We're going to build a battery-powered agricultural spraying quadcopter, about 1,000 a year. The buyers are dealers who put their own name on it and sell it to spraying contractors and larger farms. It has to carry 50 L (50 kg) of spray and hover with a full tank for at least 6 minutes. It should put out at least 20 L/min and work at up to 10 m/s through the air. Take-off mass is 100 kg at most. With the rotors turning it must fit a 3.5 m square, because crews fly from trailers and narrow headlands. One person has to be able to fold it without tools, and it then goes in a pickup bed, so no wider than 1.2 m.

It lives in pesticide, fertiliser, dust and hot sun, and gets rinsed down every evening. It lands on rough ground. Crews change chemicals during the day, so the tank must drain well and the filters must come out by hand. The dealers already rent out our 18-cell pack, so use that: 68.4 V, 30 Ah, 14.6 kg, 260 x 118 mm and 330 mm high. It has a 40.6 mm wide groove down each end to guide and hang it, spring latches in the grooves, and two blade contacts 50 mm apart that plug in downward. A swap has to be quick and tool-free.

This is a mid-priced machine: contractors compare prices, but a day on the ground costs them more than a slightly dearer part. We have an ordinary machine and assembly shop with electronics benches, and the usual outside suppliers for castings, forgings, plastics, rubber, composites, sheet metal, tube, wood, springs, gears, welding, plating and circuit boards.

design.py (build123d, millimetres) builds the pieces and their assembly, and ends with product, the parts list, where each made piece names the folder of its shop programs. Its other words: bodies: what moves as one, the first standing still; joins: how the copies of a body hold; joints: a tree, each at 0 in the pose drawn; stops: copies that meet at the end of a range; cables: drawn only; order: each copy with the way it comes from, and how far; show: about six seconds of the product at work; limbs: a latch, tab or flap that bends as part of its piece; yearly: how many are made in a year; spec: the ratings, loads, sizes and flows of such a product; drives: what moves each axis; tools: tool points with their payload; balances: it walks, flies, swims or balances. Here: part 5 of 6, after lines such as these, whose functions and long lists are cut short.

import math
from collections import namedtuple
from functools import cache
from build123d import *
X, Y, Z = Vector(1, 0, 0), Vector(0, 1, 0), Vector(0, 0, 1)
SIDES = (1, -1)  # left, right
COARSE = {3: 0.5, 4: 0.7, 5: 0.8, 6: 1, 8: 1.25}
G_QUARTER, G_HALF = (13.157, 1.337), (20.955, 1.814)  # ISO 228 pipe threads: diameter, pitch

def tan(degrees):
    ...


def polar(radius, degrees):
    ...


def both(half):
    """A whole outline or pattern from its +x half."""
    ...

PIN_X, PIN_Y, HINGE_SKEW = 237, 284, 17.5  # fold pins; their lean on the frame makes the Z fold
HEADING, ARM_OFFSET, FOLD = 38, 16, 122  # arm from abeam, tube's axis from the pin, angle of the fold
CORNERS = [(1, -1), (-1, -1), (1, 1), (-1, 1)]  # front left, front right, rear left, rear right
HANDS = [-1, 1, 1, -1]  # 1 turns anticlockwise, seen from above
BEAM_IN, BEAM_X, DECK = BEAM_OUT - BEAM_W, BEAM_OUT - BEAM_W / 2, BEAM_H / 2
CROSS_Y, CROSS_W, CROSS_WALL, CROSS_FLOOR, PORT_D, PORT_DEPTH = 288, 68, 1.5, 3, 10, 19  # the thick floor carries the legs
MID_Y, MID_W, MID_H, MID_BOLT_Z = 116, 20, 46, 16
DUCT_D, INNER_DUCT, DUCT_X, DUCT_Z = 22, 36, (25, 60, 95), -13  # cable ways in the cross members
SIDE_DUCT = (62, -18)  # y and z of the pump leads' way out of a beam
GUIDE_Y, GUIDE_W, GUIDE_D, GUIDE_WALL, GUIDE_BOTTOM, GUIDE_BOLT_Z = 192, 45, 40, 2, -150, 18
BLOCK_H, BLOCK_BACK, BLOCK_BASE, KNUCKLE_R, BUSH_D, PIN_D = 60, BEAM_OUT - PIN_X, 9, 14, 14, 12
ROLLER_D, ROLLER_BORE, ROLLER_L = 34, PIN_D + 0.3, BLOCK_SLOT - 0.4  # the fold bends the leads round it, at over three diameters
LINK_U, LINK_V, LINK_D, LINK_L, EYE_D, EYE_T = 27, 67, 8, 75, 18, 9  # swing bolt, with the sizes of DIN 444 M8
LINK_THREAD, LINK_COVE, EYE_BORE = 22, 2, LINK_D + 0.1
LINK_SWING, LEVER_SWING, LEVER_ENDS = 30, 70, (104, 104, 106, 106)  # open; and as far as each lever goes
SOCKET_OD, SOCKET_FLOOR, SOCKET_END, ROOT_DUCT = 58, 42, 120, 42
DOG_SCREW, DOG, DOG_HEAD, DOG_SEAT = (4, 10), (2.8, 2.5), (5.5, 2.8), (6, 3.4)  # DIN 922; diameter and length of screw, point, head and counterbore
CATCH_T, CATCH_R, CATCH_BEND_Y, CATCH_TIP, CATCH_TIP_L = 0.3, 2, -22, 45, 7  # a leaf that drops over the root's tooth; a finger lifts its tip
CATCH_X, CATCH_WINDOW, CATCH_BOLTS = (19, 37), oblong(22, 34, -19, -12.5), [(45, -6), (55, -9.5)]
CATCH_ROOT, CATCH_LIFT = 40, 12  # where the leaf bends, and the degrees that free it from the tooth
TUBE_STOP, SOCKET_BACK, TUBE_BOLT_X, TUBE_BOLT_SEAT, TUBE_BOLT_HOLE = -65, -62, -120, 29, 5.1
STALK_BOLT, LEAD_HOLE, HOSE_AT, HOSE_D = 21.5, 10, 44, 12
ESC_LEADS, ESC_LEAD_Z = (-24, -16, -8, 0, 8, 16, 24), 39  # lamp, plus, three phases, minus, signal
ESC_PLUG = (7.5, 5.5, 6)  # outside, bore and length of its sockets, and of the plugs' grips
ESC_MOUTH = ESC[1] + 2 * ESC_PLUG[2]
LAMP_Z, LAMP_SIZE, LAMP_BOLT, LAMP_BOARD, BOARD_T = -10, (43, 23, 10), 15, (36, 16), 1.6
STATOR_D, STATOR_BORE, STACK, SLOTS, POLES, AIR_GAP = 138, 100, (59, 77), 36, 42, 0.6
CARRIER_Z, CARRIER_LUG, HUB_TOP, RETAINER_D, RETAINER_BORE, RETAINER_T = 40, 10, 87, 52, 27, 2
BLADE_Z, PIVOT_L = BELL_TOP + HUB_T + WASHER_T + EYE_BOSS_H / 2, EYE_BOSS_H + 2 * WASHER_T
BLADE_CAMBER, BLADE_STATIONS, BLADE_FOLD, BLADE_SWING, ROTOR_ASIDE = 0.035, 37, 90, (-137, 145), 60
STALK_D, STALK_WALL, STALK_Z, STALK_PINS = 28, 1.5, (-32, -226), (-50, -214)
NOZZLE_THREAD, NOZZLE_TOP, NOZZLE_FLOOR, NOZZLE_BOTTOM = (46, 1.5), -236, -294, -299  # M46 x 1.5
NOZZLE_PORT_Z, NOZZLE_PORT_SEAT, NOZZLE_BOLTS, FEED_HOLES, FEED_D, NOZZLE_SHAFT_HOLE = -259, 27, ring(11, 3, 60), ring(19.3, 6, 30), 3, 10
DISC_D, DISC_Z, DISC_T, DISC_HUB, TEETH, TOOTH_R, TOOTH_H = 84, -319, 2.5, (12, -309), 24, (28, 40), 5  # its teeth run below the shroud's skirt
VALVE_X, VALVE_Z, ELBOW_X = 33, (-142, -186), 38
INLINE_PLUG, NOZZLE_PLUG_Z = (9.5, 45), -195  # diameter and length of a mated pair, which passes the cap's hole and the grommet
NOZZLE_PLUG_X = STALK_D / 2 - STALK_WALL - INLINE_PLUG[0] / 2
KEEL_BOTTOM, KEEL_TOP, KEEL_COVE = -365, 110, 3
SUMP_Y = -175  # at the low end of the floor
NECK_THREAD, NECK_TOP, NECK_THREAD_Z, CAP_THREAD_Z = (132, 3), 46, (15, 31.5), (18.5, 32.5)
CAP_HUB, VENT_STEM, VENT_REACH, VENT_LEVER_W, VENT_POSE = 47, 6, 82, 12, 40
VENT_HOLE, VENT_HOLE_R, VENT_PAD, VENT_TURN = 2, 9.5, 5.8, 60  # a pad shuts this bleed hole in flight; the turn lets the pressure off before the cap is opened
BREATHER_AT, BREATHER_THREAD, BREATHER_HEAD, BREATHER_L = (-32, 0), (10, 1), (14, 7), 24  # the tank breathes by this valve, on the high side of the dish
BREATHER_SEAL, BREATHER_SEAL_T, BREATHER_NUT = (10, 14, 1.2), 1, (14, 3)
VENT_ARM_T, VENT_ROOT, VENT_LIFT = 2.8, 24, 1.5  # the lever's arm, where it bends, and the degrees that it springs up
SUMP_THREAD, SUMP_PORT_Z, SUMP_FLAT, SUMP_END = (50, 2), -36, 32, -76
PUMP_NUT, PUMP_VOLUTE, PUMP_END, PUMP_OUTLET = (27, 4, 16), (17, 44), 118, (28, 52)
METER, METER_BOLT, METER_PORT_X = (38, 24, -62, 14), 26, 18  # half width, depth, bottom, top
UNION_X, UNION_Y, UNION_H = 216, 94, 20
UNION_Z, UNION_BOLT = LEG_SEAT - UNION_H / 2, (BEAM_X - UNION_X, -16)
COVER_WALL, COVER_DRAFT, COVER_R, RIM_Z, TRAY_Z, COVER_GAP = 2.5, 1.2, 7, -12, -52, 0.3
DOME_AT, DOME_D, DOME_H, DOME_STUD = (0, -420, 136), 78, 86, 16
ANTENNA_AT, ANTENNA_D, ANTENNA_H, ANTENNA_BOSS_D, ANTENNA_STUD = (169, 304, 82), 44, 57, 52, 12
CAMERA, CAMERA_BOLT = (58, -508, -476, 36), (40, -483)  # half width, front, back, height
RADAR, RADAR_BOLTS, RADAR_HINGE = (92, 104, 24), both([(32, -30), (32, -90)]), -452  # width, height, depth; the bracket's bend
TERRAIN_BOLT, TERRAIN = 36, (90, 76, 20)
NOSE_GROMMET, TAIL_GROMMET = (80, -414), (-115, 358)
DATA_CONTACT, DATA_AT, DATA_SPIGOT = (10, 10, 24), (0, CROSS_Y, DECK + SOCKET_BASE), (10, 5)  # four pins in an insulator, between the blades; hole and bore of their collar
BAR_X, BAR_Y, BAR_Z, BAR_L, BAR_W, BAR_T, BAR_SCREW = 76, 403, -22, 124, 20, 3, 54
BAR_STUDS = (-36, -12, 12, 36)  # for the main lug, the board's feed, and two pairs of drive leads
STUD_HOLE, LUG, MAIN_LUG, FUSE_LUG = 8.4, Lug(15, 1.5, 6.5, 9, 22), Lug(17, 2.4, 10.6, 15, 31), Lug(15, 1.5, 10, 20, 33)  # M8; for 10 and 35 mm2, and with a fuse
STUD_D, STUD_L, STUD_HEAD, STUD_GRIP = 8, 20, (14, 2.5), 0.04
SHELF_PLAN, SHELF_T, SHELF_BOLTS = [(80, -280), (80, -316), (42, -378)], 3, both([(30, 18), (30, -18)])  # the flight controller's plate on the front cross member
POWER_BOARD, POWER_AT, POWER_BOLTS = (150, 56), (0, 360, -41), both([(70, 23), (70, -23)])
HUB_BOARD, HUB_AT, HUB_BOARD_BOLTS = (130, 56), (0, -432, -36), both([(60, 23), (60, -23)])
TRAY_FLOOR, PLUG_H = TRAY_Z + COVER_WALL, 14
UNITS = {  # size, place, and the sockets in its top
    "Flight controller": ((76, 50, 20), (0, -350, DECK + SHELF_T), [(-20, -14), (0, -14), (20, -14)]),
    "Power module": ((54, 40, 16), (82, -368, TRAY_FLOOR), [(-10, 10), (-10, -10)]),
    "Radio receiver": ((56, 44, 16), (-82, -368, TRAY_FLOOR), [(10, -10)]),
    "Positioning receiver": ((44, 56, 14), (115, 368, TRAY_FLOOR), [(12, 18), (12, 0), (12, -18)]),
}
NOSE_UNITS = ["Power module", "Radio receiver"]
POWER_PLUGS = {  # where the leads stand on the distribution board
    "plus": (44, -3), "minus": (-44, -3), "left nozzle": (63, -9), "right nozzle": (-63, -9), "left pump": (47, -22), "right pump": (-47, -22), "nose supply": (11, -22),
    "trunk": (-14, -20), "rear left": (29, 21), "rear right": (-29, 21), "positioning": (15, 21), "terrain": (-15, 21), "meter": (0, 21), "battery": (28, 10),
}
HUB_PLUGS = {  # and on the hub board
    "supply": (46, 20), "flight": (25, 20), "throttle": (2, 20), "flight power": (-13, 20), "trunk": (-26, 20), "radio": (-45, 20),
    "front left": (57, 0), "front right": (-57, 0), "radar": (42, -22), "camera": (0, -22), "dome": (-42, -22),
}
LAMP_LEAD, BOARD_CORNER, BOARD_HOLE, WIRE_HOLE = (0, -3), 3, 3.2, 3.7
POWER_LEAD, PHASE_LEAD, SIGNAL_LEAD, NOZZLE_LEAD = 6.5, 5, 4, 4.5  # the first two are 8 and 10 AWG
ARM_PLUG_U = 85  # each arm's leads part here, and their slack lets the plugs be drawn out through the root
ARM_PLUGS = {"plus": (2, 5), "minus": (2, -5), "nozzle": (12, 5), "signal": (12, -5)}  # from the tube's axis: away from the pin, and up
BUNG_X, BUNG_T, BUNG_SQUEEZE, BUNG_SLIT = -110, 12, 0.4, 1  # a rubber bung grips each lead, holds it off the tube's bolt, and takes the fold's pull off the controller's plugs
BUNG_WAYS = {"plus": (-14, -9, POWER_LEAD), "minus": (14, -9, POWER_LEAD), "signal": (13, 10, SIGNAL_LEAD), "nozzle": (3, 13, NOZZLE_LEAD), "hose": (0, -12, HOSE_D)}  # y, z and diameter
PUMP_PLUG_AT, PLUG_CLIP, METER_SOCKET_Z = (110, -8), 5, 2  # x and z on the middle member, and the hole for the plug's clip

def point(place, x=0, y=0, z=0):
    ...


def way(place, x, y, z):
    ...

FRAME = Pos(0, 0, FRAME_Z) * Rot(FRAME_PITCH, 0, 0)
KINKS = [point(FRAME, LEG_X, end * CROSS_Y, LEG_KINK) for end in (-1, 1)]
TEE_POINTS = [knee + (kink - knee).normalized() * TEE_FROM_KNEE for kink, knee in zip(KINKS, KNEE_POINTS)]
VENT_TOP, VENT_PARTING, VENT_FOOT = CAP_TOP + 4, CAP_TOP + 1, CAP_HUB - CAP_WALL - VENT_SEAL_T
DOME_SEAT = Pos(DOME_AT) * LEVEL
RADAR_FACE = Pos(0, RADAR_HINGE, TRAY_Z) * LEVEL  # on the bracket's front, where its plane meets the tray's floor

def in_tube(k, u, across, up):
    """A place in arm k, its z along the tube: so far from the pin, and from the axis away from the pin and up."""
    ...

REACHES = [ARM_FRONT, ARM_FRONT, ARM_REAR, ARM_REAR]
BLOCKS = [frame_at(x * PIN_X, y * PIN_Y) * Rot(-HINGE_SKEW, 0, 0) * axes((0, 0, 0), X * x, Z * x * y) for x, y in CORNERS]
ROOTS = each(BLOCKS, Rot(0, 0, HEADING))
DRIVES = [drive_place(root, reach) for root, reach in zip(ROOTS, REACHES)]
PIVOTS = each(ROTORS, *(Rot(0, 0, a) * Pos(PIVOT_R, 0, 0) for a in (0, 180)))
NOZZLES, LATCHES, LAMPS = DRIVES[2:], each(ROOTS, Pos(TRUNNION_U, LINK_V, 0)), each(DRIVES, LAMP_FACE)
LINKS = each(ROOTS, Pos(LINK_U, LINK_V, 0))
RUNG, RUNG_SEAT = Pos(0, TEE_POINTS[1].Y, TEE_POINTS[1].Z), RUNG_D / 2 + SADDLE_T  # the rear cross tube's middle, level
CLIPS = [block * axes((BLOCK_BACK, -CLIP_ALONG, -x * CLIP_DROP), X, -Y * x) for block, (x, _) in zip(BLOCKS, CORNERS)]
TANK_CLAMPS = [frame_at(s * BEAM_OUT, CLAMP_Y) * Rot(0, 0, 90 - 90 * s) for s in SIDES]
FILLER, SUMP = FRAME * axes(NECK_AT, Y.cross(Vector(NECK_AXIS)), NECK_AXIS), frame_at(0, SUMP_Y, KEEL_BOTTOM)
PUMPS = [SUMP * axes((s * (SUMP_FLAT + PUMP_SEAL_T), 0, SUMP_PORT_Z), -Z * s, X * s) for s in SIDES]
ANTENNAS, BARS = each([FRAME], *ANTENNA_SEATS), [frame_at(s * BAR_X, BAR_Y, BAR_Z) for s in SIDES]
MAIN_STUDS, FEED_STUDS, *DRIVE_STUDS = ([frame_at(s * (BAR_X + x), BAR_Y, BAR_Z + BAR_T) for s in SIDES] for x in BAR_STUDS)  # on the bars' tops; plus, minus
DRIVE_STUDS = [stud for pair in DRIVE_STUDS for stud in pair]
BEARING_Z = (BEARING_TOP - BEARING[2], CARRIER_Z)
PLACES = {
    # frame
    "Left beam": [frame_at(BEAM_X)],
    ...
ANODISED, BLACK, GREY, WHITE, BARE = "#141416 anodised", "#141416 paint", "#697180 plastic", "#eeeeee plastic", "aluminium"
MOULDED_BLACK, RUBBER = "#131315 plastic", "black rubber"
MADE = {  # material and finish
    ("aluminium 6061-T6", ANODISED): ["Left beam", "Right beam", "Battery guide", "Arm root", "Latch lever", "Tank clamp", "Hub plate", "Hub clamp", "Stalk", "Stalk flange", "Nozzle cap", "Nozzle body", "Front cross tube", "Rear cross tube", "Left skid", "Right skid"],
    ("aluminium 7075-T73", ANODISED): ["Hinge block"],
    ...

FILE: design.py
SCREWS = {  # all stainless A4-80; the hinge bolts are drawn to 9 kN; screws without a lock nut have a dry nylon patch, which does not craze plastics
    "Hinge bolt": "ISO4762 M6x50", "Frame bolt": "ISO4762 M6x40", "Guide nut": "ISO7040 M6", "Pin screw": "ISO4762 M6x12", "Shaft screw": "ISO4762 M6x12",
    "Blade bolt": "ISO7380 M8x35", "Lug nut": "ISO7040 M8", "Latch nut": "ISO7040 M8",
    "Clip screw": "ISO4762 M5x16", "Clamp screw": "ISO4762 M5x16", "Battery socket screw": "ISO4762 M5x16", "Socket screw": "ISO4762 M5x20", "Hub screw": "ISO4762 M5x20",
    "Pinch bolt": "ISO4762 M5x30", "Motor screw": "ISO4762 M5x30", "Tray screw": "ISO4762 M5x30", "Union screw": "ISO4762 M5x35", "Leg bolt": "ISO4762 M5x40", "Tube bolt": "ISO4762 M5x65",
    "Pinch nut": "ISO7040 M5", "Tube nut": "ISO7040 M5", "Leg nut": "ISO7040 M5",
    "Flange screw": "ISO4762 M4x12", "Bracket screw": "ISO4762 M4x12", "Stalk bolt": "ISO4762 M4x40", "Tee bolt": "ISO4762 M4x35", "Tee screw": "ISO4762 M4x20",
    "Meter screw": "ISO4762 M4x10", "Radar screw": "ISO4762 M4x10", "Terrain screw": "ISO4762 M4x35",
    "Stalk nut": "ISO10511 M4", "Tee nut": "ISO10511 M4", "Bracket nut": "ISO10511 M4",
    "Root bolt": "ISO4762 M5x10", "Shelf screw": "ISO4762 M5x16", "Seat screw": "ISO7380 M4x12", "Catch screw": "ISO7380 M3x6", "Controller screw": "ISO4762 M3x8",
    "Frame washer": "ISO7089 M6", "Tray washer": "ISO7089 M5",
    "Lid screw": "ISO4762 M3x10", "Lamp screw": "ISO7380 M3x16", "Retainer screw": "ISO4762 M3x8", "Camera screw": "ISO4762 M3x8", "Disc screw": "ISO4762 M3x8", "Shroud screw": "ISO4762 M3x12",
    "Cover screw": "TAPPING 3.5x13", "Board screw": "TAPPING 2.9x9.5", "Bar screw": "TAPPING 3.5x13", "Vent screw": "TAPPING 2.9x9.5",
}
BRIGHT = ["Disc screw", "Shroud screw", "Vent screw", "Clamp screw", "Clip screw"]  # the others are blackened


def thread(male, d, pitch, start, end):
    return {"male": male, "d": d, "pitch": pitch, "from": list(start), "to": list(end)}


def on_axis(male, size, z0, z1):
    return thread(male, *size, (0, 0, z0), (0, 0, z1))


def tapped(d, spots, along, depth):
    return [thread(False, d, COARSE[d], spot, Vector(spot) + along * depth) for spot in spots]


def bought(name, grams, finish=MOULDED_BLACK, material="PA6", threads=(), **more):
    return {"bought": name, "grams": grams, "finish": finish, "material": material, **({"threads": list(threads)} if threads else {}), **more}


RIVET_NUT = bought("blind rivet nut M5, small countersunk head, sheet 1.5-3, stainless", 1.6, "stainless steel", "stainless steel 316", [on_axis(False, (5, 0.8), -6.4, -11.9)])
WIDE_WASHER = bought("large washer ISO7093 M6, 18 x 1.6, stainless", 2.8, "blackened steel", "stainless steel 316")
NOZZLE_PLUG = bought("sealed keyed locking four-pole inline plug pair, 9.5 mm, 100 V 8 A", 8)
SPRAY_MOTOR_NAME, PUMP_NAME = "sealed brushless nozzle motor with driver, 72 V 360 W 20000 rpm", "brushless pump motor with impeller and driver, 72 V 150 W 12 L/min"
SOCKET_NAME = "blade battery socket with two 32 x 4 blades and four data pins, 100 V 600 A for 30 s, 350 A continuous"
TUBE_NAME = "carbon fibre tube 50 x 46 with glass-wrapped ends ground to 50 e9, {} long, drilled {} hand"
TUBE_PIECES = ["Front tube", "Front right tube", "Rear tube", "Rear right tube"]
ROTOR_MOTOR_NAME = "frameless brushless outrunner motor 138 x 18, 36 slots, 42 poles, 48 rpm/V, 72 V 7500 W"
PIECES = {
    **{name: {"folder": name.lower().replace(" ", "_"), "material": material, "finish": finish} for (material, finish), group in MADE.items() for name in group},
    **{name: {"bought": size, "finish": "stainless steel" if name in BRIGHT else "blackened steel", "material": "stainless steel 316"} for name, size in SCREWS.items()},
    "Beam rivet nut": RIVET_NUT,
    "Cross rivet nut": RIVET_NUT,
    "Pin washer": WIDE_WASHER,
    "Shaft washer": WIDE_WASHER,
    "Vent washer": bought("large washer ISO7093 M3, 9 x 0.8, stainless", 0.35, "stainless steel", "stainless steel 304"),
    "Lamp washer": bought("nylon sealing washer 3 x 6 x 0.5", 0.02),
    "Blade washer": bought("nylon friction washer 20.3 x 32 x 1.6", 0.9),
    "Blade top washer": bought("nylon friction washer 25 x 32 x 1.5", 0.6),
    "Blade ring": {"bought": "ORING 20x2"},
    "Hinge bush": bought("flanged composite bush 12 x 14 x 12, flange 20", 4.9, "tin-plated steel", "mild steel strip with sintered bronze and PTFE lining"),
    "Link pin": {"bought": "ISO2338 8x60", "finish": "stainless steel", "material": "stainless steel 303"},
    "Trunnion screw": bought("slotted screw with small head and dog point DIN 922 M4x10, stainless", 1.2, "blackened steel", "stainless steel 316", [on_axis(True, (DOG_SCREW[0], COARSE[DOG_SCREW[0]]), 0, DOG[1] - DOG_SCREW[1])]),
    "Latch spring": bought("disc springs DIN 2093 A, 16 x 8.2 x 0.9, stainless, two nested pairs in series, 2020 N", 4.2, "stainless steel", "stainless spring steel 301"),
    "Bearing inner": {"bought": "BEARING 6002"},
    "Bearing outer": {"bought": "BEARING 6002"},
    "Nozzle seal": {"bought": "ORING 44x3"},
    "Motor seal": {"bought": "ORING 10x2.5"},
    "Vent seal": {"bought": "ORING 6x1.5"},
    "Antenna seal": {"bought": "ORING 14x2"},
    "Pump seal": bought("flat sealing ring 21 x 28 x 2, EPDM", 0.7, RUBBER, "rubber EPDM"),
    "Sump seal": bought("flat sealing ring 38 x 47.5 x 2.4, EPDM", 1.8, RUBBER, "rubber EPDM"),
    "Breather seal": bought("flat sealing ring 10 x 14 x 1.2, EPDM", 0.1, RUBBER, "rubber EPDM"),
    "Breather valve": bought("two-way tank breather valve with roll-over float, M10x1, 30 L/min at 20 mbar", 3, material="PP", threads=[on_axis(True, BREATHER_THREAD, 0, -9)]),
    "Breather nut": bought("thin panel nut M10x1, hexagon 14, 3 thick, stainless", 2.1, "stainless steel", "stainless steel 316", [on_axis(False, BREATHER_THREAD, 0, BREATHER_NUT[1])]),
    "Dome nut": bought("thin panel nut M16x1, hexagon 19, 2.5 thick, brass", 2.4, "brass", "brass", [on_axis(False, (DOME_STUD, 1), 0, 2.5)]),
    "Antenna nut": bought("thin panel nut M12x1, hexagon 17, 4 thick, brass", 4.6, "brass", "brass", [on_axis(False, (ANTENNA_STUD, 1), 0, 4)]),
    "Foot tie": bought("cable tie 3.6 x 150, nylon", 0.7, flexible=True),
    "Grommet": bought("rubber grommet for a 14 mm hole, 14 x 10, 2.5 mm panel", 1, RUBBER, "rubber EPDM"),
    "Hose grommet": bought("rubber grommet for a 16 mm hole, 16 x 12.5, 2.5 mm panel", 1.1, RUBBER, "rubber EPDM"),
    "Duct grommet": bought("rubber grommet for a 22 mm hole, 22 x 19, 1.5 mm panel", 1.4, RUBBER, "rubber EPDM"),
    "Beam grommet": bought("rubber grommet for a 22 mm hole, 22 x 19, 2 mm panel", 1.5, RUBBER, "rubber EPDM"),
    "Hinge grommet": bought("rubber grommet for a 22 mm hole, 22 x 19, 11 mm panel", 2.2, RUBBER, "rubber EPDM"),
    "Inner grommet": bought("rubber grommet for a 36 mm hole, 36 x 32, 2 mm panel", 2.6, RUBBER, "rubber EPDM"),
    "Beam plug": bought("ribbed end plug for box section 70 x 25 x 2", 5, material="LDPE"),
    "Saddle washer": bought("nylon saddle washer for 22 mm tube, M4", 0.6),
    "Tray sleeve": bought("aluminium spacer 8 x 5.3 x 17", 1.3, BARE, "aluminium 6061-T6"),
    "Power plug": bought("sealed coded bullet plug, 5.5 mm, 100 V 150 A for 30 s", 3),
    "Signal plug": bought("sealed keyed two-pole plug, 1 A", 1),
    "Nozzle plug": NOZZLE_PLUG,
    "Arm nozzle plug": NOZZLE_PLUG,
    "Arm power plug": bought("sealed coded locking inline bullet plug pair, 9.5 mm, 100 V 150 A for 30 s", 11),
    "Arm signal plug": bought("sealed keyed locking two-pole inline plug pair, 9.5 mm, 1 A", 4),
    "Pump plug": bought("sealed keyed locking four-pole inline plug pair with push-in clip, 9.5 mm, 100 V 8 A", 8),
    "Meter plug": bought("sealed keyed four-pole plug, 1 A", 1),
    "Feed fuse": bought("terminal fuse with M8 eye, 30 A 125 V DC, breaks 10 kA", 8, "tin", "copper"),
    "Lug stud": bought("press-in stud M8x20 with ribbed neck, tinned", 11, "tin", "steel", [on_axis(True, (STUD_D, COARSE[STUD_D]), BAR_T, STUD_L)]),
    "Lug washer": bought("conical washer DIN 6796 M8, 8.4 x 18 x 2, stainless", 3.1, "stainless steel", "stainless spring steel 301"),
    "Cable lug": bought("tubular cable lug 10 mm2, M8, tinned", 4.5, "tin", "copper"),
    "Main lug": bought("tubular cable lug 35 mm2, M8, tinned", 11, "tin", "copper"),
    **{name: bought(TUBE_NAME.format(reach + TUBE_STOP - SOCKET_FLOOR, hand), grams, "#1b1b1d plastic", "carbon fibre") for name, reach, hand, grams in zip(TUBE_PIECES, REACHES, ("left", "right") * 2, (345, 345, 380, 380))},
    "Stator": bought(ROTOR_MOTOR_NAME, 1150, "copper", "electrical steel"),
    "Magnet ring": bought(ROTOR_MOTOR_NAME, 165, "nickel", "NdFeB"),
    "Speed controller": bought("potted brushless speed controller for 18S, 72 V 150 A, with 12 V lamp output", 210),
    "Spray motor": bought(SPRAY_MOTOR_NAME, 184, "stainless steel", "stainless steel 316", tapped(3, [(x, y, NOZZLE_FLOOR) for x, y in NOZZLE_BOLTS], Z, 7)),
    "Spray motor shaft": bought(SPRAY_MOTOR_NAME, 11, "stainless steel", "stainless steel 316", tapped(3, [(0, 0, DISC_Z)], Z, 8)),
    "Drip valve": bought("anti-drip check valve for 12 mm hose, with tube clip", 22),
    "Nozzle elbow": bought("push-in swivel elbow G1/4 for 12 mm hose, with its sealing ring", 24, threads=[on_axis(True, G_QUARTER, 0, -6)]),
    "Hose union": bought("push-in union elbow for 12 mm hose, with lug", 24),
    "Pump": bought(PUMP_NAME, 430, threads=[on_axis(True, G_HALF, 0, -12)]),
    "Pump impeller": bought(PUMP_NAME, 60),
    "Flow meter": bought("two-channel electromagnetic flow meter, 12 V 2 W", 210, threads=tapped(4, [(s * METER_BOLT, 0, 0) for s in SIDES], -Y, 12)),
    "Filler strainer": bought("tank filler strainer basket 110 mm, 30 mesh", 45, "#2a55a8 plastic", "PP"),
    "Sump strainer": bought("line strainer element 34 x 77, 50 mesh", 14, "#2a55a8 plastic", "PP"),
    "Dome sensor": bought("obstacle radar head with compass, 12 V 5 W", 260, GREY, threads=[on_axis(True, (DOME_STUD, 1), 0, -9)]),
    "Antenna": bought("helical GNSS antenna, active, 5 V", 30, GREY, threads=[on_axis(True, (ANTENNA_STUD, 1), 0, -9)]),
    "Camera": bought("pilot's camera with two lamps, 12 V 12 W", 130, threads=tapped(3, [(x, y, RIM_Z) for x, y in both([CAMERA_BOLT])], Z, 8)),
    "Front radar": bought("24 GHz obstacle radar, 12 V 3 W", 190, threads=tapped(4, [(x, 0, z) for x, z in RADAR_BOLTS], -Y, 9)),
    "Terrain radar": bought("24 GHz terrain radar, 12 V 3 W", 120, threads=tapped(4, [(s * TERRAIN_BOLT, 0, 0) for s in SIDES], -Z, 9)),
    "Flight controller": bought("sealed flight controller with damped inertial sensors, barometer, voltage input and two CAN ports, 5 V 5 W", 110, threads=tapped(3, [(x, y, 0) for x, y in SHELF_BOLTS], Z, 7)),
    "Power module": bought("potted twin DC converter module, 90 V in, 12 V 6 A and 12 V 2 A out, and a 1:30 sense output of its input", 110),
    "Radio receiver": bought("radio receiver and video link, 12 V 6 W", 60),
    "Positioning receiver": bought("dual-antenna RTK receiver, 12 V 2 W", 70),
    "Battery": bought("lithium battery pack 18S 68.4 V 30 Ah with protection, fuse, thermistor, gauge with CAN port, switch and latch", 14600, GREY, "PC-ABS"),
    "Battery socket": bought(SOCKET_NAME, 200),
    "Socket contact": bought(SOCKET_NAME, 36, "tin", "copper"),
    "Data contact": bought(SOCKET_NAME, 4),
}
for name, threads in {
    "Swing bolt": [on_axis(True, (LINK_D, COARSE[LINK_D]), LINK_L - LINK_THREAD, LINK_L)],
    "Filler neck": [on_axis(True, NECK_THREAD, *NECK_THREAD_Z)],
    "Filler cap": [on_axis(False, NECK_THREAD, *CAP_THREAD_Z)],
    "Nozzle cap": [on_axis(True, NOZZLE_THREAD, -239, -245)],
    "Nozzle body": [on_axis(False, NOZZLE_THREAD, -238.6, -247)],
    "Sump": [on_axis(True, SUMP_THREAD, -62, -74.5)],
    "Sump cap": [on_axis(False, SUMP_THREAD, -63, -74)],
}.items():
    PIECES[name]["threads"] = threads


def named(*pieces, k=0, of=1):
    """The copies of these pieces; with of, the k-th of so many equal shares."""
    return [f"{name}-{i + 1}" for name in pieces for count in [len(PLACES[name]) // of] for i in range(k * count, (k + 1) * count)]


def place_of(copy):
    name, number = copy.rsplit("-", 1)
    return PLACES[name][int(number) - 1]


def listed(vector):
    return [round(v, 5) for v in vector]


# ================================================================ what moves
ARMS, SPRAYS = ["front left", "front right", "rear left", "rear right"], ["left", "right"]
TUBES = named(*TUBE_PIECES)
BLADES = [f"{'Anticlockwise' if hand > 0 else 'Clockwise'} blade-{2 * HANDS[:k].count(hand) + n}" for k, hand in enumerate(HANDS) for n in (1, 2)]
ON_ARM = ["Arm root", "Lead bung", "Arm power plug", "Arm signal plug", "Latch seat", "Seat screw", "Root bolt", "Power plug", "Signal plug", "Hinge pin", "Pin washer", "Pin screw", "Pinch bolt", "Pinch nut", "Motor mount", "Tube bolt", "Tube nut", "Controller lid", "Speed controller", "Lid screw", "Lamp board", "Lamp gasket", "Lamp lens", "Lamp washer", "Lamp screw", "Stator carrier", "Stator", "Motor screw", "Bearing outer", "Bearing spacer", "Bearing retainer", "Retainer screw"]
ON_ROTOR = ["Bearing inner", "Inner spacer", "Rotor cap", "Rotor yoke", "Magnet ring", "Rotor shaft", "Shaft washer", "Shaft screw", "Hub plate", "Hub screw", "Blade sleeve", "Blade washer", "Blade top washer", "Blade ring", "Hub clamp", "Blade bolt"]
ON_NOZZLE = ["Hose grommet", "Arm nozzle plug", "Nozzle plug", "Stalk flange", "Flange screw", "Stalk", "Stalk bolt", "Stalk nut", "Drip valve", "Nozzle cap", "Nozzle seal", "Motor seal", "Nozzle body", "Nozzle elbow", "Spray motor", "Nozzle shroud", "Shroud screw"]
BODIES = {"frame": named("Left beam"), "cap": named("Filler cap", "Cap gasket", "Breather seal", "Breather valve", "Breather nut"), "vent": named("Vent lever", "Vent seal", "Vent washer", "Vent screw")}
JOINTS, STOPS, MOTORS, LIMBS = [], [], [], []


def hinge(name, on, moves, place, sense=1, **more):
    JOINTS.append({"name": name, "type": "hinge", "on": on, "moves": moves, "at": listed(place.position), "axis": listed(way(place, 0, 0, sense)), **more})


def leaf(name, copy, box, root, axis, lift):
    """What lies in the box springs up about its root; all in the piece's coordinates."""
    LIMBS.append({"name": name, "of": copy, "box": box, "at": listed(point(place_of(copy), *root)), "axis": listed(way(place_of(copy), *axis)), "range": [0, lift]})


def unlatched(k):
    return {f"{ARMS[k]} catch": CATCH_LIFT, f"{ARMS[k]} lever": LEVER_SWING, f"{ARMS[k]} link": LINK_SWING}


def stowed(k):
    """Both blades swung outboard; on a front arm also turned aside, to pass the nozzle."""
    aside = {f"{ARMS[k]} rotor": -CORNERS[k][0] * ROTOR_ASIDE} if k < 2 else {}
    return {f"{ARMS[k]} blade 1": -BLADE_FOLD, f"{ARMS[k]} blade 2": BLADE_FOLD, **aside}


for k, arm in enumerate(ARMS):
    BODIES[f"{arm} arm"] = [*named(*ON_ARM, k=k, of=4), TUBES[k], *([f"Grommet-{k + 1}", *named(*ON_NOZZLE, k=k - 2, of=2)] if k > 1 else [])]
    BODIES[f"{arm} link"] = named("Swing bolt", "Trunnion", "Latch spring", "Latch nut", "Trunnion screw", k=k, of=4)
    BODIES[f"{arm} lever"] = named("Latch lever", "Latch catch", "Catch screw", k=k, of=4)
    BODIES[f"{arm} rotor"] = named(*ON_ROTOR, k=k, of=4)
    ahead = {**unlatched(k - 2), **stowed(k - 2), f"{ARMS[k - 2]} fold": FOLD} if k > 1 else {}  # the front arm folds first
    hinge(f"{arm} fold", "frame", f"{arm} arm", ROOTS[k], -1, range=[0, FOLD], after={**ahead, **unlatched(k), **stowed(k)}, holds_by=[f"Latch lever-{k + 1}", f"Latch seat-{k + 1}"])
    hinge(f"{arm} link", "frame", f"{arm} link", LINKS[k], range=[0, LINK_SWING], after={f"{arm} catch": CATCH_LIFT, f"{arm} lever": LEVER_SWING}, holds_by="hand")
    hinge(f"{arm} lever", f"{arm} link", f"{arm} lever", LATCHES[k], range=[0, LEVER_ENDS[k]], after={f"{arm} catch": CATCH_LIFT}, holds_by=[f"Latch lever-{k + 1}", f"Latch seat-{k + 1}"])
    leaf(f"{arm} catch", f"Latch catch-{k + 1}", [[CATCH_X[0] - 1, CATCH_BEND_Y - 2 * CATCH_TIP_L, -1], [CATCH_ROOT, 0, 2 * CATCH_TIP_L]], (CATCH_ROOT, -8, CATCH_T / 2), Y, CATCH_LIFT)
    hinge(f"{arm} rotor", f"{arm} arm", f"{arm} rotor", DRIVES[k] * Pos(0, 0, BEARING_Z[0]))
    STOPS += [
        {"joint": f"{arm} fold", "at": 0, "between": [f"Arm root-{k + 1}", f"Hinge block-{k + 1}"]},
        {"joint": f"{arm} fold", "at": FOLD, "between": [TUBES[k], f"Clip liner-{k + 1}"]},
        {"joint": f"{arm} link", "at": 0, "between": [f"Swing bolt-{k + 1}", f"Arm root-{k + 1}"]},
        {"joint": f"{arm} lever", "at": 0, "between": [f"Latch lever-{k + 1}", TUBES[k]]},
    ]
    MOTORS.append({"joint": f"{arm} rotor", "by": [f"Stator-{k + 1}", f"Magnet ring-{k + 1}"], "rated": 15, "peak": 27, "speed": 18000})  # hover at 99 kg: 14 N m, 2030 rpm; 440 N: 25 N m, 2720 rpm
    for n in (0, 1):
        blade = f"{arm} blade {n + 1}"
        BODIES[blade] = [BLADES[2 * k + n]]
        hinge(blade, f"{arm} rotor", blade, PIVOTS[2 * k + n] * Pos(0, 0, BLADE_Z), range=sorted(HANDS[k] * end for end in BLADE_SWING), holds_by=[f"Blade ring-{2 * k + n + 1}", BLADES[2 * k + n]])
for k, side in enumerate(SPRAYS):
    BODIES[f"{side} disc"] = named("Spray motor shaft", "Spray disc", "Disc screw", k=k, of=2)
    BODIES[f"{side} impeller"] = named("Pump impeller", k=k, of=2)
    hinge(f"{side} disc", f"{ARMS[k + 2]} arm", f"{side} disc", NOZZLES[k] * Pos(0, 0, NOZZLE_FLOOR))
    hinge(f"{side} pump", "frame", f"{side} impeller", PUMPS[k] * Pos(0, 0, PUMP_VOLUTE[1]))
    MOTORS.append({"joint": f"{side} disc", "by": named("Spray motor", "Spray motor shaft", k=k, of=2), "rated": 0.17, "peak": 0.3, "speed": 120000})
    MOTORS.append({"joint": f"{side} pump", "by": named("Pump", "Pump impeller", k=k, of=2), "rated": 0.16, "peak": 0.3, "speed": 54000})
JOINTS.append({"name": "cap", "type": "screw", "on": "frame", "moves": "cap", "at": listed(FILLER.position), "axis": listed(way(FILLER, 0, 0, 1)), "pitch": NECK_THREAD[1], "range": [0, 1800], "comes_out": True})
hinge("vent", "cap", "vent", FILLER * Pos(0, 0, CAP_HUB), range=[0, VENT_TURN], after={"vent arm": VENT_LIFT}, holds_by=["Vent lever-1", "Filler cap-1"])
STOPS += [{"joint": "vent", "at": at, "between": ["Vent lever-1", "Filler cap-1"]} for at in (0, VENT_TURN)]
leaf("vent arm", "Vent lever-1", [[VENT_ROOT, -VENT_LEVER_W, VENT_PARTING - 0.2], [VENT_REACH + 1, VENT_LEVER_W, VENT_TOP + 1]], (VENT_ROOT, 0, VENT_PARTING + VENT_ARM_T / 2), -Y, VENT_LIFT)  # over the cap's ridges


def joined(how, these, those):
    """Each copy to its own partner: the copies are shared out evenly among the partners."""
    return [[copy, those[i * len(those) // len(these)], how] for i, copy in enumerate(these)]


JOINS = [
    *joined("crimp", named("Beam rivet nut"), named("Left beam", "Right beam")),
    *joined("crimp", named("Cross rivet nut")[:8], named("Cross member")),
    *joined("crimp", named("Cross rivet nut")[8:], named("Cross member")),
    *joined("press", named("Beam plug"), named("Left beam", "Right beam")),
    *joined("glue", named("Guide cap"), named("Battery guide")),
    *joined("glue", named("Clamp liner"), named("Tank clamp")),
    *joined("glue", named("Nose dam"), ["Cross member-1"]),
    *joined("glue", named("Tail dam"), ["Cross member-2"]),
    *joined("press", named("Lug stud"), named("Bus bar")),

    *joined("press", named("Bar boot"), named("Bus bar")),
    *joined("press", named("Power plug"), named("Speed controller")),
    *joined("press", named("Signal plug"), named("Speed controller")),
    *joined("press", named("Meter plug"), named("Flow meter")),
    *joined("snap", named("Pump plug"), named("Middle member")),
    *joined("press", named("Lead bung"), TUBES),
    *joined("press", named("Hinge bush"), named("Hinge block")),
    *joined("press", named("Link pin"), named("Hinge block")),
    *joined("glue", named("Clip liner"), named("Stowage clip")),
    *joined("glue", named("Arm root"), TUBES),  # toughened epoxy with 0.15 glass beads, injected until it shows at the mouth; the pinch bolt is tightened once it has set
    *joined("glue", TUBES, named("Motor mount")),
    *joined("glue", named("Speed controller"), named("Controller lid")),  # with heat-conducting adhesive
    *joined("glue", named("Stator"), named("Stator carrier")),
    *joined("glue", named("Rotor yoke"), named("Rotor cap")),
    *joined("glue", named("Magnet ring"), named("Rotor yoke")),
    *joined("press", named("Rotor shaft"), named("Rotor cap")),
    *joined("press", named("Bearing inner"), named("Rotor shaft")),
    *joined("clamp", named("Drip valve"), named("Stalk")),
    *joined("glue", named("Foot"), named("Left skid", "Right skid")),
    *joined("tie", named("Foot tie"), named("Foot")),
    *joined("glue", named("Tank pad"), named("Left beam", "Right beam")),
    *joined("weld", named("Filler neck", "Sump"), named("Tank")),
    *joined("rests", named("Filler strainer"), named("Filler neck")),
    *joined("press", named("Sump strainer"), named("Sump cap")),  # a finger push fit; the sump's shoulder is what keeps it in
    *joined("press", named("Cap gasket"), named("Filler cap")),
    *joined("glue", named(*NOSE_UNITS), named("Nose tray")),  # these and the next sit on adhesive pads
    *joined("glue", named("Positioning receiver"), named("Tail tray")),
    *joined("glue", named("Dome", "Antenna cap"), named("Dome sensor", "Antenna")),  # sealed on
    *joined("snap", named("Battery") * 2, named("Battery guide")),
]


# ================================================================ order of assembly
def put(copies, along=Z, travel=70, on=None):
    """Steps for copies that come in along one of their own axes, or one of the place given."""
    ways = {}
    for copy in copies:
        ways.setdefault(tuple(listed(way(on or place_of(copy), *along))), []).append(copy)
    return [{"put": group, "from": list(direction), "travel": travel} for direction, group in ways.items()]


def one_by_one(pieces, along=Z, travel=70, on=None, **share):
    return [step for name in pieces for step in put(named(name, **share), along, travel, on)]


def built_aside(name, first, steps, on, along, travel):
    return [{"group": name, "steps": [{"put": [first]}, *steps]}, {"put": [f"@{name}"], "from": listed(way(on, *along)), "travel": travel}]


def frame_steps():
    grommets = named("Inner grommet")
    steps = [{"put": ["Left beam-1"]}, *put(grommets[::2], travel=20), *put(named("Cross member", "Middle member"), -X, 60, FRAME)]
    steps += built_aside("right side", "Right beam-1", put(grommets[1::2], travel=20), FRAME, -X, 60)
    steps += one_by_one(["Beam rivet nut", "Cross rivet nut", "Duct grommet", "Beam grommet", "Crush sleeve", "Hinge sleeve", "Hinge spacer", "Beam plug"], travel=40)
    for k, block in enumerate(BLOCKS):
        mine = {"k": k, "of": 4}
        parts = [*one_by_one(["Hinge bush"], **mine), *one_by_one(["Swing bolt"], **mine), *one_by_one(["Link pin"], travel=80, **mine)]
        steps += built_aside(f"{ARMS[k]} hinge", f"Hinge block-{k + 1}", parts, block, X, 60)
        steps += [*one_by_one(["Hinge bolt", "Hinge grommet"], travel=90, **mine), *one_by_one(["Pin roller"], X, **mine)]
    steps += [*one_by_one(["Battery guide"], -X), *one_by_one(["Frame washer", "Frame bolt"])]
    for copy in named("Guide nut"):  # down the open guide, then onto its bolt
        steps.append({"put": [copy], "path": [listed(way(place_of(copy), 0, 0, 1) * 16), listed(way(FRAME, 0, 0, 1) * 80)]})
    for k, clip in enumerate(CLIPS):
        steps += built_aside(f"{ARMS[k]} clip", f"Stowage clip-{k + 1}", one_by_one(["Clip liner"], k=k, of=4), clip, X, 40)
    return steps + one_by_one(["Clip screw", "Guide cap"], travel=110)


def gear_steps():
    steps = [*one_by_one(["Leg socket"], -Z), *one_by_one(["Socket screw"]), *put(named("Left skid", "Right skid"), -Z, 90, FRAME), *one_by_one(["Leg bolt", "Leg nut"], travel=55)]
    halves, others = named("Tee half"), named("Tee other half")
    steps += [*put(others[::2], -Z, 40), *put(halves[1::2], Z, 40), *one_by_one(["Front cross tube", "Rear cross tube"], Z, 40), *put(halves[::2], Z, 40), *put(others[1::2], -Z, 40)]
    steps += [*one_by_one(["Tee screw", "Tee bolt", "Tee nut"], travel=50), *one_by_one(["Foot"], -Y, 40)]
    steps += [*one_by_one(["Saddle washer"], travel=30), *one_by_one(["Terrain radar"], -Z), *one_by_one(["Terrain screw"])]
    return steps + [{"put": named("Foot tie"), "in_place": "tied"}]


def motor_steps(k):
    drive, mine = DRIVES[k], {"k": k, "of": 4}
    upper, lower = ([f"Bearing {ring}-{2 * k + n}" for ring in ("outer", "inner")] for n in (1, 2))
    bell = [*one_by_one(["Rotor shaft"], travel=80, **mine), *one_by_one(["Rotor yoke", "Magnet ring"], -Z, **mine)]
    steps = [*one_by_one(["Stator"], **mine), *put(upper, -Z), *one_by_one(["Bearing spacer", "Inner spacer"], -Z, **mine), *put(lower, -Z), *one_by_one(["Bearing retainer"], -Z, **mine), *one_by_one(["Retainer screw"], **mine)]
    steps += [*built_aside(f"{ARMS[k]} bell", f"Rotor cap-{k + 1}", bell, drive, Z, 70), *one_by_one(["Shaft washer", "Shaft screw"], **mine)]
    return [*built_aside(f"{ARMS[k]} motor", f"Stator carrier-{k + 1}", steps, drive, Z, 70), *one_by_one(["Motor screw"], **mine)]


def nozzle_steps(k):
    drive, mine = NOZZLES[k], {"k": k, "of": 2}
    head = [*put(named("Spray motor", "Spray motor shaft", **mine), travel=100), *one_by_one(["Nozzle shroud"], -Z, **mine), *one_by_one(["Shroud screw"], **mine)]
    head += [*one_by_one(["Spray disc"], -Z, **mine), *one_by_one(["Disc screw", "Motor seal", "Nozzle seal", "Nozzle cap", "Nozzle elbow"], **mine)]
    steps = [*one_by_one(["Stalk flange"], -Z, **mine), *one_by_one(["Flange screw"], **mine), *one_by_one(["Stalk", "Drip valve", "Nozzle plug"], -Z, 100, **mine)]
    return [*steps, *built_aside(f"{SPRAYS[k]} nozzle", f"Nozzle body-{k + 1}", head, drive, -Z, 60), *one_by_one(["Stalk bolt", "Stalk nut"], **mine)]


def arm_steps(k):
    """The arm's own leads go in with the bung. Motor and lamp follow; then the controller is plugged in above its bay, on the leads' loops, and let down."""
    drive, mine = DRIVES[k], {"k": k, "of": 4}
    steps = [*built_aside(f"{ARMS[k]} tube", TUBES[k], one_by_one(["Lead bung"], **mine), drive, -X, 100), *one_by_one(["Tube bolt", "Tube nut"], travel=100, **mine)]
    steps += [*one_by_one(["Arm root"], -X, 100, **mine), *one_by_one(["Root bolt", "Pinch bolt", "Pinch nut"], travel=90, **mine)]
    steps += put([f"Grommet-{k + 1}", f"Hose grommet-{k - 1}"]) if k > 1 else []
    steps += [*one_by_one(["Lamp board", "Lamp gasket", "Lamp lens", "Lamp washer", "Lamp screw"], **mine), *(nozzle_steps(k - 2) if k > 1 else []), *motor_steps(k)]
    steps += built_aside(f"{ARMS[k]} controller", f"Controller lid-{k + 1}", [*one_by_one(["Speed controller"], -Z, **mine), *one_by_one(["Power plug", "Signal plug"], travel=20, **mine)], drive, Z, 40)
    steps += [*one_by_one(["Lid screw"], **mine), *one_by_one(["Latch seat"], Y, 40, **mine), *one_by_one(["Seat screw"], travel=25, **mine)]
    steps += put([*named("Arm power plug", "Arm signal plug", **mine), *([f"Arm nozzle plug-{k - 1}"] if k > 1 else [])], -Z, 160)  # mated with the frame's loom, and pushed in
    steps = [*built_aside(f"{ARMS[k]} arm", f"Motor mount-{k + 1}", steps, drive, X, 120), *one_by_one(["Hinge pin", "Pin washer", "Pin screw"], travel=100, **mine)]
    steps += built_aside(f"{ARMS[k]} latch", f"Latch lever-{k + 1}", one_by_one(["Trunnion"], **mine), drive, X, 50)
    for name, off in (("Latch spring", 21.5), ("Latch nut", 17.5)):  # they go on straight, with the lever open
        steps.append({"put": named(name, **mine), "path": [listed(way(LATCHES[k], 1, 0, 0) * off), listed(way(LATCHES[k], 0, 1, 0) * 40)]})
    return steps + one_by_one(["Trunnion screw", "Latch catch", "Catch screw"], **mine)


def tray_steps():
    nose, tail = {"k": 0, "of": 2}, {"k": 1, "of": 2}
    bay = [*put(["Grommet-1"]), *one_by_one(["Camera", "Camera screw"]), *one_by_one(["Radar bracket"], -Z), *one_by_one(["Bracket screw", "Bracket nut"]), *one_by_one(["Front radar"], -Y), *one_by_one(["Radar screw"])]
    bay += [*one_by_one([*NOSE_UNITS, "Hub board"], travel=140), *one_by_one(["Board screw"], travel=140, **nose)]
    steps = built_aside("avionics bay", "Nose tray-1", bay, FRAME, -Z, 160)
    bay = [*put(["Grommet-2"]), *one_by_one(["Positioning receiver", "Distribution board"], travel=100), *one_by_one(["Board screw"], travel=100, **tail)]
    for k, side in enumerate(SPRAYS):
        bay += built_aside(f"{side} bus bar", f"Bus bar-{k + 1}", one_by_one(["Lug stud"], -Z, 30, k=k, of=2), FRAME, Z, 80)
    steps += [*built_aside("power bay", "Tail tray-1", bay + one_by_one(["Bar screw"]), FRAME, -Z, 120), *put(named("Battery socket", "Socket contact", "Data contact"))]
    steps += [*one_by_one(["Tray sleeve"], -Z), *one_by_one(["Tray washer", "Tray screw", "Battery socket screw"])]
    return [*steps, *built_aside("shelf", "Controller shelf-1", one_by_one(["Flight controller", "Controller screw"]), FRAME, Z, 60), *one_by_one(["Shelf screw"])]


def terminal_steps():
    """The loom is drawn through the frame before the arms go on; its lugs drop onto the studs from above."""
    lugs, upper = named("Cable lug"), len(DRIVE_STUDS)
    return [*put([*named("Main lug", "Feed fuse"), *lugs[:-upper]], Z, 60, FRAME), *put(lugs[-upper:], Z, 60, FRAME), *one_by_one(["Lug washer", "Lug nut", "Bar boot", "Nose dam", "Tail dam"], on=FRAME)]


def cover_steps():
    steps = built_aside("nose", "Nose cover-1", one_by_one(["Dome gasket", "Dome sensor", "Dome nut", "Dome"], travel=160), FRAME, Z, 160)
    steps += built_aside("tail", "Tail cover-1", one_by_one(["Antenna seal", "Antenna", "Antenna nut", "Antenna cap"], travel=100), FRAME, Z, 140)
    return steps + one_by_one(["Cover screw"], travel=160)


def tank_steps():
    steps = [*one_by_one(["Filler neck"]), *one_by_one(["Sump", "Sump strainer", "Sump seal", "Sump cap"], -Z, 100), *one_by_one(["Pump seal"])]
    for k in (0, 1):
        steps += put(named("Pump", "Pump impeller", k=k, of=2))
    steps = [*one_by_one(["Flow meter"], -Y), *one_by_one(["Meter screw"]), *one_by_one(["Meter plug", "Pump plug"], travel=20), *one_by_one(["Hose union"], X, 90), *one_by_one(["Union screw", "Tank pad"]), *built_aside("tank", "Tank-1", steps, FRAME, Z, 620)]
    cap = [*one_by_one(["Cap gasket"], -Z), *one_by_one(["Vent lever"]), *one_by_one(["Vent seal"], -Z), *one_by_one(["Vent washer", "Vent screw", "Breather seal", "Breather valve", "Breather nut"])]
    for k, clamp in enumerate(TANK_CLAMPS):
        steps += built_aside(f"{SPRAYS[k]} clamp", f"Tank clamp-{k + 1}", one_by_one(["Clamp liner"], -X, 30, k=k, of=2), clamp, X, 70)
    return [*steps, *one_by_one(["Clamp screw"]), *one_by_one(["Filler strainer"], travel=140), *built_aside("cap", "Filler cap-1", cap, FILLER, Z, 60)]


def blade_steps():
    return [*one_by_one(["Hub plate", "Hub screw", "Blade sleeve", "Blade washer"]), *put(BLADES), *one_by_one(["Blade top washer", "Blade ring", "Hub clamp", "Blade bolt"])]


ORDER = [*frame_steps(), *tray_steps(), *gear_steps(), *(step for k in range(4) for step in arm_steps(k)), *terminal_steps(), *tank_steps(), *cover_steps(), *blade_steps(), *one_by_one(["Battery"], travel=360)]


RED, DARK, CLEAR = "red rubber", "black rubber", "white plastic"
PAIR, BEND = 3.4, 3.15  # half the pitch of a pair; a bend's radius, in diameters
HINGE_RUN, HINGE_REACH = 20, ROLLER_D / 2 + POWER_LEAD / 2 + 0.25  # the power leads' slant through the block, and their distance from the pin
HINGE_WAYS = {"plus": (0, PAIR), "minus": (0, -PAIR), "nozzle": (5.5, 2.3), "signal": (5.5, -2.3)}  # so much further from the pin, and up
WAVE_U, WAVE, WAVE_STEP, WAVE_COUNT, WAVE_LEAD = 200, 31, 44, 10, 25  # 130 mm of slack in each tube; the fold draws 43 mm of a power lead and 55 of the others
WAVES = [(WAVE_U + n * WAVE_STEP, -WAVE * (-1) ** n) for n in range(WAVE_COUNT)]
WAVES += [(WAVES[-1][0] + n * WAVE_LEAD, -4) for n in (1, 2)]
WAVE_Z = {"plus": PAIR, "minus": -PAIR, "signal": 8.7, "nozzle": 13}
BEAM_LANE, LOW_LANE, FORWARD_LANE = 183.5, 194.5, (282, 3)  # x inside the rivet nuts, and outside those in the floor; y and z of the front arms' pairs in the rear cross member
METER_Y = MID_Y - MID_W / 2 - METER[1] / 2


def lead(d, finish, on_frame=(), k=0, on_arm=(), bundled=0):
    """A lead round the corners given, first on the frame and then on arm k, bent at over three diameters; its first corners, so many, bend as a power lead's."""
    corners = [*(("frame", point(FRAME, *p)) for p in on_frame), *((f"{ARMS[k]} arm", p) for p in on_arm)]
    runs = [b - a for (_, a), (_, b) in zip(corners, corners[1:])]
    turns = [0, *(a.get_angle(b) for a, b in zip(runs, runs[1:])), 0]
    wanted = [BEND * (POWER_LEAD if i < bundled else d) * tan(turn / 2) for i, turn in enumerate(turns)]
    through = [(*corners[0], runs[0])]
    for i, (body, at) in enumerate(corners[1:-1], 1):
        before, after = runs[i - 1].normalized(), runs[i].normalized()
        reach = min(max(wanted[i], d), *(runs[j].length * wanted[i] / (wanted[j] + wanted[j + 1] or 1) for j in (i - 1, i)))
        crest = [(body, at + (after - before).normalized() * reach * tan(turns[i] / 4), before + after)] if turns[i] > 60 else []
        through += [(body, at - before * reach, before), *crest, (body, at + after * reach, after)]
    through.append((*corners[-1], runs[-1]))
    kept = [*(a for a, b in zip(through, through[1:]) if (b[1] - a[1]).length > 0.5), through[-1]]
    return {"d": d, "finish": finish, "through": [[body, listed(at), listed(along.normalized())] for body, at, along in kept]}


def in_frame(place, x=0, y=0, z=0):
    return tuple(point(FRAME.inverse() * place, x, y, z))


def plug(board, name):
    (x, y, z), plugs = (POWER_AT, POWER_PLUGS) if board == "power" else (HUB_AT, HUB_PLUGS)
    return x + plugs[name][0], y + plugs[name][1], z + BOARD_T + PLUG_H


def socket(unit, n):
    (_, _, high), (x, y, z), sockets = UNITS[unit]
    return x + sockets[n][0], y + sockets[n][1], z + high - 4


def over(spot, z):
    return *spot[:2], z


def arch(a, b, z):
    return [a, over(a, z), over(b, z), b]


def lug(side, n, above=True):
    """From the mouth of a lug's barrel toward the cross member."""
    size = MAIN_LUG if n == 0 else FUSE_LUG if (n, side) == (1, 1) else LUG
    x, z = side * (BAR_X + BAR_STUDS[n]), BAR_Z + BAR_T + LUG.thick * (n > 1) + (size.tube / 2 if above else -size.tube / 2)
    return [(x, BAR_Y - size.reach, z), (x, BAR_Y - size.reach - 9, z)]


def in_drive(k, spots):
    return [point(DRIVES[k], *p) for p in spots]


def from_plug(board, name, x, dz):
    """From a board's plug to a hole in the cross member's outer face; from a plug that stands close to it, in a loop."""
    start, end = plug(board, name), 1 if board == "power" else -1
    z, mouth, back = end * (DUCT_Z + dz), CROSS_Y + 42, start[1] + 30
    way_round = [over(start, 18), (x, back, 18), (x, back, z)] if abs(start[1]) < mouth + 15 else [over(start, z)]
    return [start, *way_round, (x, end * mouth, z)]


def along_cross(route, side, lane, middle=None):
    """Turns a route that has entered a cross member along it, into its lane at the beam; middle: its lane past the other holes. Lanes are y and z."""
    x, _, level = route[-1]
    y, z = middle or lane
    past = [(x + side * 34, y, z), (side * 115, y, z)] if middle else []
    return [*route, (x, y, level), *past, (side * 162, *lane)]


def in_block(k, name, x):
    """A point of a lead's straight run from the beam to the roller."""
    out, up = HINGE_WAYS[name]
    return in_frame(BLOCKS[k], x, (HINGE_REACH + out) / polar(1, HINGE_RUN)[0] + x * tan(HINGE_RUN), CORNERS[k][0] * CORNERS[k][1] * up)


def to_hinge(k, name, route, middle=None):
    """Along a cross member, and straight across the beam."""
    corner = in_block(k, name, BLOCK_BACK - 10)
    return [*along_cross(route, CORNERS[k][0], corner[1:], middle), corner]


def arm_leads(k, name, d, finish, route, to_load):
    """The frame's lead, over the roller to its plug in the tube; and the arm's, in waves to the bung and on to its load."""
    (out, up), spot, u = HINGE_WAYS[name], ARM_PLUGS[name], ARM_PLUG_U + INLINE_PLUG[1]
    root = [point(ROOTS[k], at, ARM_OFFSET + 2 + out, CORNERS[k][0] * CORNERS[k][1] * up) for at in (11, SOCKET_FLOOR)]
    plugged = [in_tube(k, at, *spot).position for at in (ARM_PLUG_U - 10, ARM_PLUG_U, u, u + 10)]
    waves = [in_tube(k, *corner, WAVE_Z[name]).position for corner in [(WAVE_U - WAVE_LEAD, spot[0]), *WAVES]]
    y, z, _ = BUNG_WAYS[name]
    bung = in_drive(k, [(BUNG_X - 58, y, WAVE_Z[name]), (BUNG_X - 26, y, z)])
    inner = lead(d, finish, [*route, in_block(k, name, -ROLLER_D / 2)], k, [*root, *plugged[:2]])
    return [inner, lead(d, finish, (), k, [*plugged[2:], *waves, *bung, *in_drive(k, to_load)], len(waves) + 2)]


def controller_loop(name, n, reach):
    """From the bung to a socket of the controller, in a loop that lets the lid be lifted."""
    (y, z, _), out = BUNG_WAYS[name], ESC_LEADS[n]
    return [(reach, y, z), (reach, out, CARRIER_Z - 5), (ESC_MOUTH + 22, out, CARRIER_Z - 5), (ESC_MOUTH + 8, out, ESC_LEAD_Z), (ESC_MOUTH, out, ESC_LEAD_Z)]


def drive_leads(k):
    side, end = CORNERS[k]
    leads = []
    for pole, name, finish, n in ((1, "plus", RED, 1), (-1, "minus", DARK, 5)):
        near, z = pole == side, PAIR * pole
        route = [*lug(pole, 2 + near, end > 0), (pole * (DUCT_X[2] + (PAIR if near else -PAIR)), CROSS_Y + 46, DUCT_Z + PAIR * end + 1.5)]
        if end > 0:
            route = to_hinge(k, name, route, None if near else (279, 2 + z))
        else:
            y, high = FORWARD_LANE
            beam = [(191, y, high + z), (191, 245, high + z), (BEAM_LANE, GUIDE_Y + 15, z), (BEAM_LANE, -200, z), (BEAM_LANE, -250, z - 4.5)]
            route = [*along_cross(route, side, (y, high + z), None if near else (271, 2 + z)), *((side * x, y, z) for x, y, z in beam), in_block(k, name, BEAM_LANE - PIN_X)]
        leads += arm_leads(k, name, POWER_LEAD, finish, route, controller_loop(name, n, -25))
    route = from_plug("power" if end > 0 else "hub", ARMS[k], side * (DUCT_X[1] - 1), 6 if end > 0 else 4)
    loop = [(-58, *BUNG_WAYS["signal"][:2]), (-32, ESC_LEADS[6], 8), *controller_loop("signal", 6, -32)[1:]]
    leads += arm_leads(k, "signal", SIGNAL_LEAD, DARK, to_hinge(k, "signal", route, (295, 1) if end > 0 else None), loop)
    for n in (2, 3, 4):  # each goes round by the mount's floor, for the same reason
        (x, y), out = polar(61, 90 + 10 * (n - 3)), ESC_LEADS[n]
        leads.append(lead(PHASE_LEAD, DARK, (), k, in_drive(k, [(ESC_MOUTH, out, ESC_LEAD_Z), (ESC_MOUTH + 14, out, ESC_LEAD_Z), (-40, out, 23), (x, out, 23), (x, 32, 29), (x, y, 29), (x, y, STACK[0] - 5)])))
    lamp = [(ESC_MOUTH, ESC_LEADS[0], ESC_LEAD_Z), (-54, ESC_LEADS[0], ESC_LEAD_Z - 3), (-50, -23, -6), (-12, -23, -6), (2, -22, 16), (25, -18, -12)]
    return [*leads, lead(2.5, DARK, (), k, [*in_drive(k, lamp), point(LAMPS[k], *LAMP_LEAD, -13), point(LAMPS[k], *LAMP_LEAD)])]


def out_of_side(side, route, middle, lane, z, duct):
    """Along the rear cross member and a beam's floor, and out through its side; middle, lane and duct: y and z."""
    beam = [(LOW_LANE, *lane), (LOW_LANE, 258, z), (LOW_LANE, MID_Y - 15, z), (LOW_LANE, *duct), (BEAM_IN - 12, *duct)]
    return [*along_cross(route, side, lane, middle), *((side * x, y, z) for x, y, z in beam)]


def spray_leads(n):
    side, k, name, (_, long) = SIDES[n], n + 2, SPRAYS[n], INLINE_PLUG
    route = to_hinge(k, "nozzle", from_plug("power", f"{name} nozzle", side * (DUCT_X[1] + 4), 3), (299, 6))
    stalk = [(-60, *BUNG_WAYS["nozzle"][:2]), (-35, 7, 8), (1, 5, -3), (1, 0, -20), (1, 0, -33), (NOZZLE_PLUG_X, 0, STALK_PINS[0]), (NOZZLE_PLUG_X, 0, NOZZLE_PLUG_Z + long)]
    leads = arm_leads(k, "nozzle", NOZZLE_LEAD, DARK, route, stalk)
    leads.append(lead(NOZZLE_LEAD, DARK, (), k, in_drive(k, [(NOZZLE_PLUG_X, 0, NOZZLE_PLUG_Z), (NOZZLE_PLUG_X, 0, STALK_PINS[1] + 2), (1, 0, STALK_Z[1] - 2)])))
    route = out_of_side(side, from_plug("power", f"{name} pump", side * (DUCT_X[1] - 5), 1), (272, -22), (290, -12), -25.5, (SIDE_DUCT[0] - 3, SIDE_DUCT[1] + 2))
    inner, outer = (in_frame(PLACES["Pump plug"][n], side * s * long / 2, 0, INLINE_PLUG[0] / 2 + 1) for s in (-1, 1))
    leads.append(lead(4, DARK, [*route, (side * 148, *outer[1:]), outer]))
    pump_z = KEEL_BOTTOM + SUMP_PORT_Z
    leads.append(lead(4, DARK, [inner, (side * 70, *inner[1:]), (side * 70, 76, -40), (side * 120, 40, -300), (side * 122, -20, pump_z), (side * 122, SUMP_Y + 29, pump_z)]))
    outlet = in_frame(PUMPS[n], 0, PUMP_OUTLET[1], PUMP_OUTLET[0])
    leads.append(lead(HOSE_D, CLEAR, [outlet, (outlet[0], 45, pump_z), (side * METER_PORT_X, METER_Y, -160), (side * METER_PORT_X, METER_Y, METER[2] - 14)]))
    leads.append(lead(HOSE_D, CLEAR, [(side * (METER[0] + 14), METER_Y, UNION_Z), (side * (UNION_X - 26), UNION_Y, UNION_Z)]))
    route = [(side * UNION_X, UNION_Y + 26, UNION_Z), (side * UNION_X, UNION_Y + 45, UNION_Z), in_frame(ROOTS[k], -10, -48, -9 * side)]
    tube = [point(ROOTS[k], 38.5, 9.5, -8 * side), *(in_tube(k, u, *spot).position for u, spot in ((ARM_PLUG_U, (-7, -14)), (WAVE_U, (0, -16.5))))]
    way_out = [(BUNG_X - 90, 0, -16.5), *((x, *BUNG_WAYS["hose"][:2]) for x in (BUNG_X - 28, -78)), (-25, -4, 10), (HOSE_AT, 0, 10), (HOSE_AT, 0, -60), (VALVE_X, 0, VALVE_Z[0] + 20), (VALVE_X, 0, VALVE_Z[0])]
    leads.append(lead(HOSE_D, CLEAR, route, k, [*tube, *in_drive(k, way_out)]))
    return [*leads, lead(HOSE_D, CLEAR, (), k, in_drive(k, [(VALVE_X, 0, VALVE_Z[1]), (VALVE_X, 0, VALVE_Z[1] - 10), (ELBOW_X, 0, NOZZLE_PORT_Z + 31), (ELBOW_X, 0, NOZZLE_PORT_Z + 21)]))]


def trunk(side, name, finish, goal):
    """From the distribution board through a beam to the nose."""
    route = from_plug("power", name, side * (DUCT_X[0] - 6.5), -1)
    beam = [(186.5, 288, 12), (186.5, 245, 12), (186.5, GUIDE_Y + 15, 8.2), (186.5, -100, 8.2), (192, -160, 5), (192, -240, -10.5), (192, -289, -10.5), (160, -289, -10.5), (105, -289, -DUCT_Z)]
    nose = [(side * DUCT_X[0], -289, -DUCT_Z), (side * DUCT_X[0], -CROSS_Y - 42, -DUCT_Z), over(goal, -DUCT_Z), goal]
    return lead(4.5, finish, [*along_cross(route, side, beam[0][1:], beam[0][1:]), *((side * x, y, z) for x, y, z in beam), *nose])


def frame_leads():
    leads = []
    for side, finish, pole in ((1, RED, "plus"), (-1, DARK, "minus")):
        x, (mouth, _), pad = side * (DUCT_X[0] + 3), lug(side, 1), plug("power", pole)
        leads.append(lead(10.5, finish, [*lug(side, 0), (x, CROSS_Y + 44, DUCT_Z), (side * DUCT_X[0], CROSS_Y, DUCT_Z), (side * DUCT_X[0], CROSS_Y, DECK)]))
        leads.append(lead(4, finish, [mouth, (mouth[0], pad[1], mouth[2]), (mouth[0] + side * 13, pad[1], 26), over(pad, 26), over(pad, POWER_AT[2] + BOARD_T)]))
    leads += [trunk(1, "nose supply", RED, socket("Power module", 0)), trunk(-1, "trunk", DARK, plug("hub", "trunk"))]
    leads.append(lead(3.5, DARK, [*from_plug("power", "battery", DUCT_X[0] - 5.5, 4.5), (DUCT_X[0] - 5.5, CROSS_Y + 16, DUCT_Z + 4.5), (0, CROSS_Y, 6), DATA_AT]))
    for unit, n, name in (("Power module", 1, "supply"), ("Flight controller", 2, "flight"), ("Flight controller", 1, "throttle"), ("Flight controller", 0, "flight power"), ("Radio receiver", 0, "radio")):
        start = socket(unit, n)
        leads.append(lead(3.5, DARK, arch(start, plug("hub", name), max(start[2] + 24, -7))))
    leads.append(lead(3.5, DARK, arch(socket("Positioning receiver", 0), plug("power", "positioning"), 8)))
    camera, dome, radar, terrain = plug("hub", "camera"), plug("hub", "dome"), plug("hub", "radar"), plug("power", "terrain")
    leads.append(lead(3.5, DARK, [camera, over(camera, RIM_Z + CAMERA[3] / 2), (0, CAMERA[2], RIM_Z + CAMERA[3] / 2)]))
    leads.append(lead(3.5, DARK, [dome, over(dome, 20), *(in_frame(FRAME * DOME_SEAT, z=z) for z in (-50, -9))]))
    flank = [in_frame(FRAME * RADAR_FACE, x, -RADAR[2] / 2, -50) for x in (NOSE_GROMMET[0], RADAR[0] / 2)]
    leads.append(lead(3.5, DARK, [*arch(radar, (*NOSE_GROMMET, TRAY_Z - 22), -6), *flank]))
    under = -RUNG_SEAT - TERRAIN[2] / 2
    down_leg = [in_frame(Pos(), 18 - KINKS[1].X, KINKS[1].Y + 12, KINKS[1].Z), in_frame(RUNG, 32 - TEE_POINTS[1].X, -32, 25), in_frame(RUNG, -110, -22, under), in_frame(RUNG, -TERRAIN[0] / 2, -22, under)]
    leads.append(lead(3.5, DARK, [*arch(terrain, (*TAIL_GROMMET, TRAY_Z - 24), 8), *down_leg]))  # tied to the leg
    route = out_of_side(-1, from_plug("power", "meter", 5.5 - DUCT_X[0], 4.5), (277, -26), (295, -11.5), -30, (SIDE_DUCT[0] + 3, SIDE_DUCT[1] - 2))
    leads.append(lead(3.5, DARK, [*route, (-115, METER_Y - 6, METER_SOCKET_Z), (-75, METER_Y, METER_SOCKET_Z), in_frame(PLACES["Meter plug"][0], z=2 * ESC_PLUG[2])]))
    for n, antenna in enumerate(ANTENNAS):
        stud, goal = [in_frame(antenna, z=z) for z in (-9, -36)], socket("Positioning receiver", n + 1)
        leads.append(lead(3, DARK, [*stud, (SIDES[n] * 135, 345, 42), over(goal, 15), goal]))
    return leads


CABLES = [*(cable for k in range(4) for cable in drive_leads(k)), *spray_leads(0), *spray_leads(1), *frame_leads()]

# ================================================================ at work
SPIN = {**{f"{arm} rotor": 1440 * hand for arm, hand in zip(ARMS, HANDS)}, **{f"{side} {unit}": -2880 for side in SPRAYS for unit in ("disc", "pump")}}
SHOW = [
    {"move": SPIN, "seconds": 3, "steady": True, "light": True},
    {"move": {f"{arm} catch": CATCH_LIFT for arm in ARMS}, "seconds": 0.2},
    {"move": {**{f"{arm} lever": LEVER_SWING for arm in ARMS}, **{joint: angle + SPIN.get(joint, 0) for k in range(4) for joint, angle in stowed(k).items()}}, "seconds": 0.8},
    {"move": {f"{arm} {joint}": angle for arm in ARMS for joint, angle in (("catch", 0), ("link", LINK_SWING))}, "seconds": 0.4},
    {"move": {f"{arm} fold": FOLD for arm in ARMS[:2]}, "seconds": 1.2},
    {"move": {**{f"{arm} fold": FOLD for arm in ARMS[2:]}, **{f"{arm} rotor": SPIN[f"{arm} rotor"] for arm in ARMS[:2]}}, "seconds": 1.2},
]

product = {
    "name": "Four-rotor crop sprayer, 50 L",
    "yearly": 1000,
    "pieces": PIECES,
    "bodies": BODIES,
    "joins": JOINS,
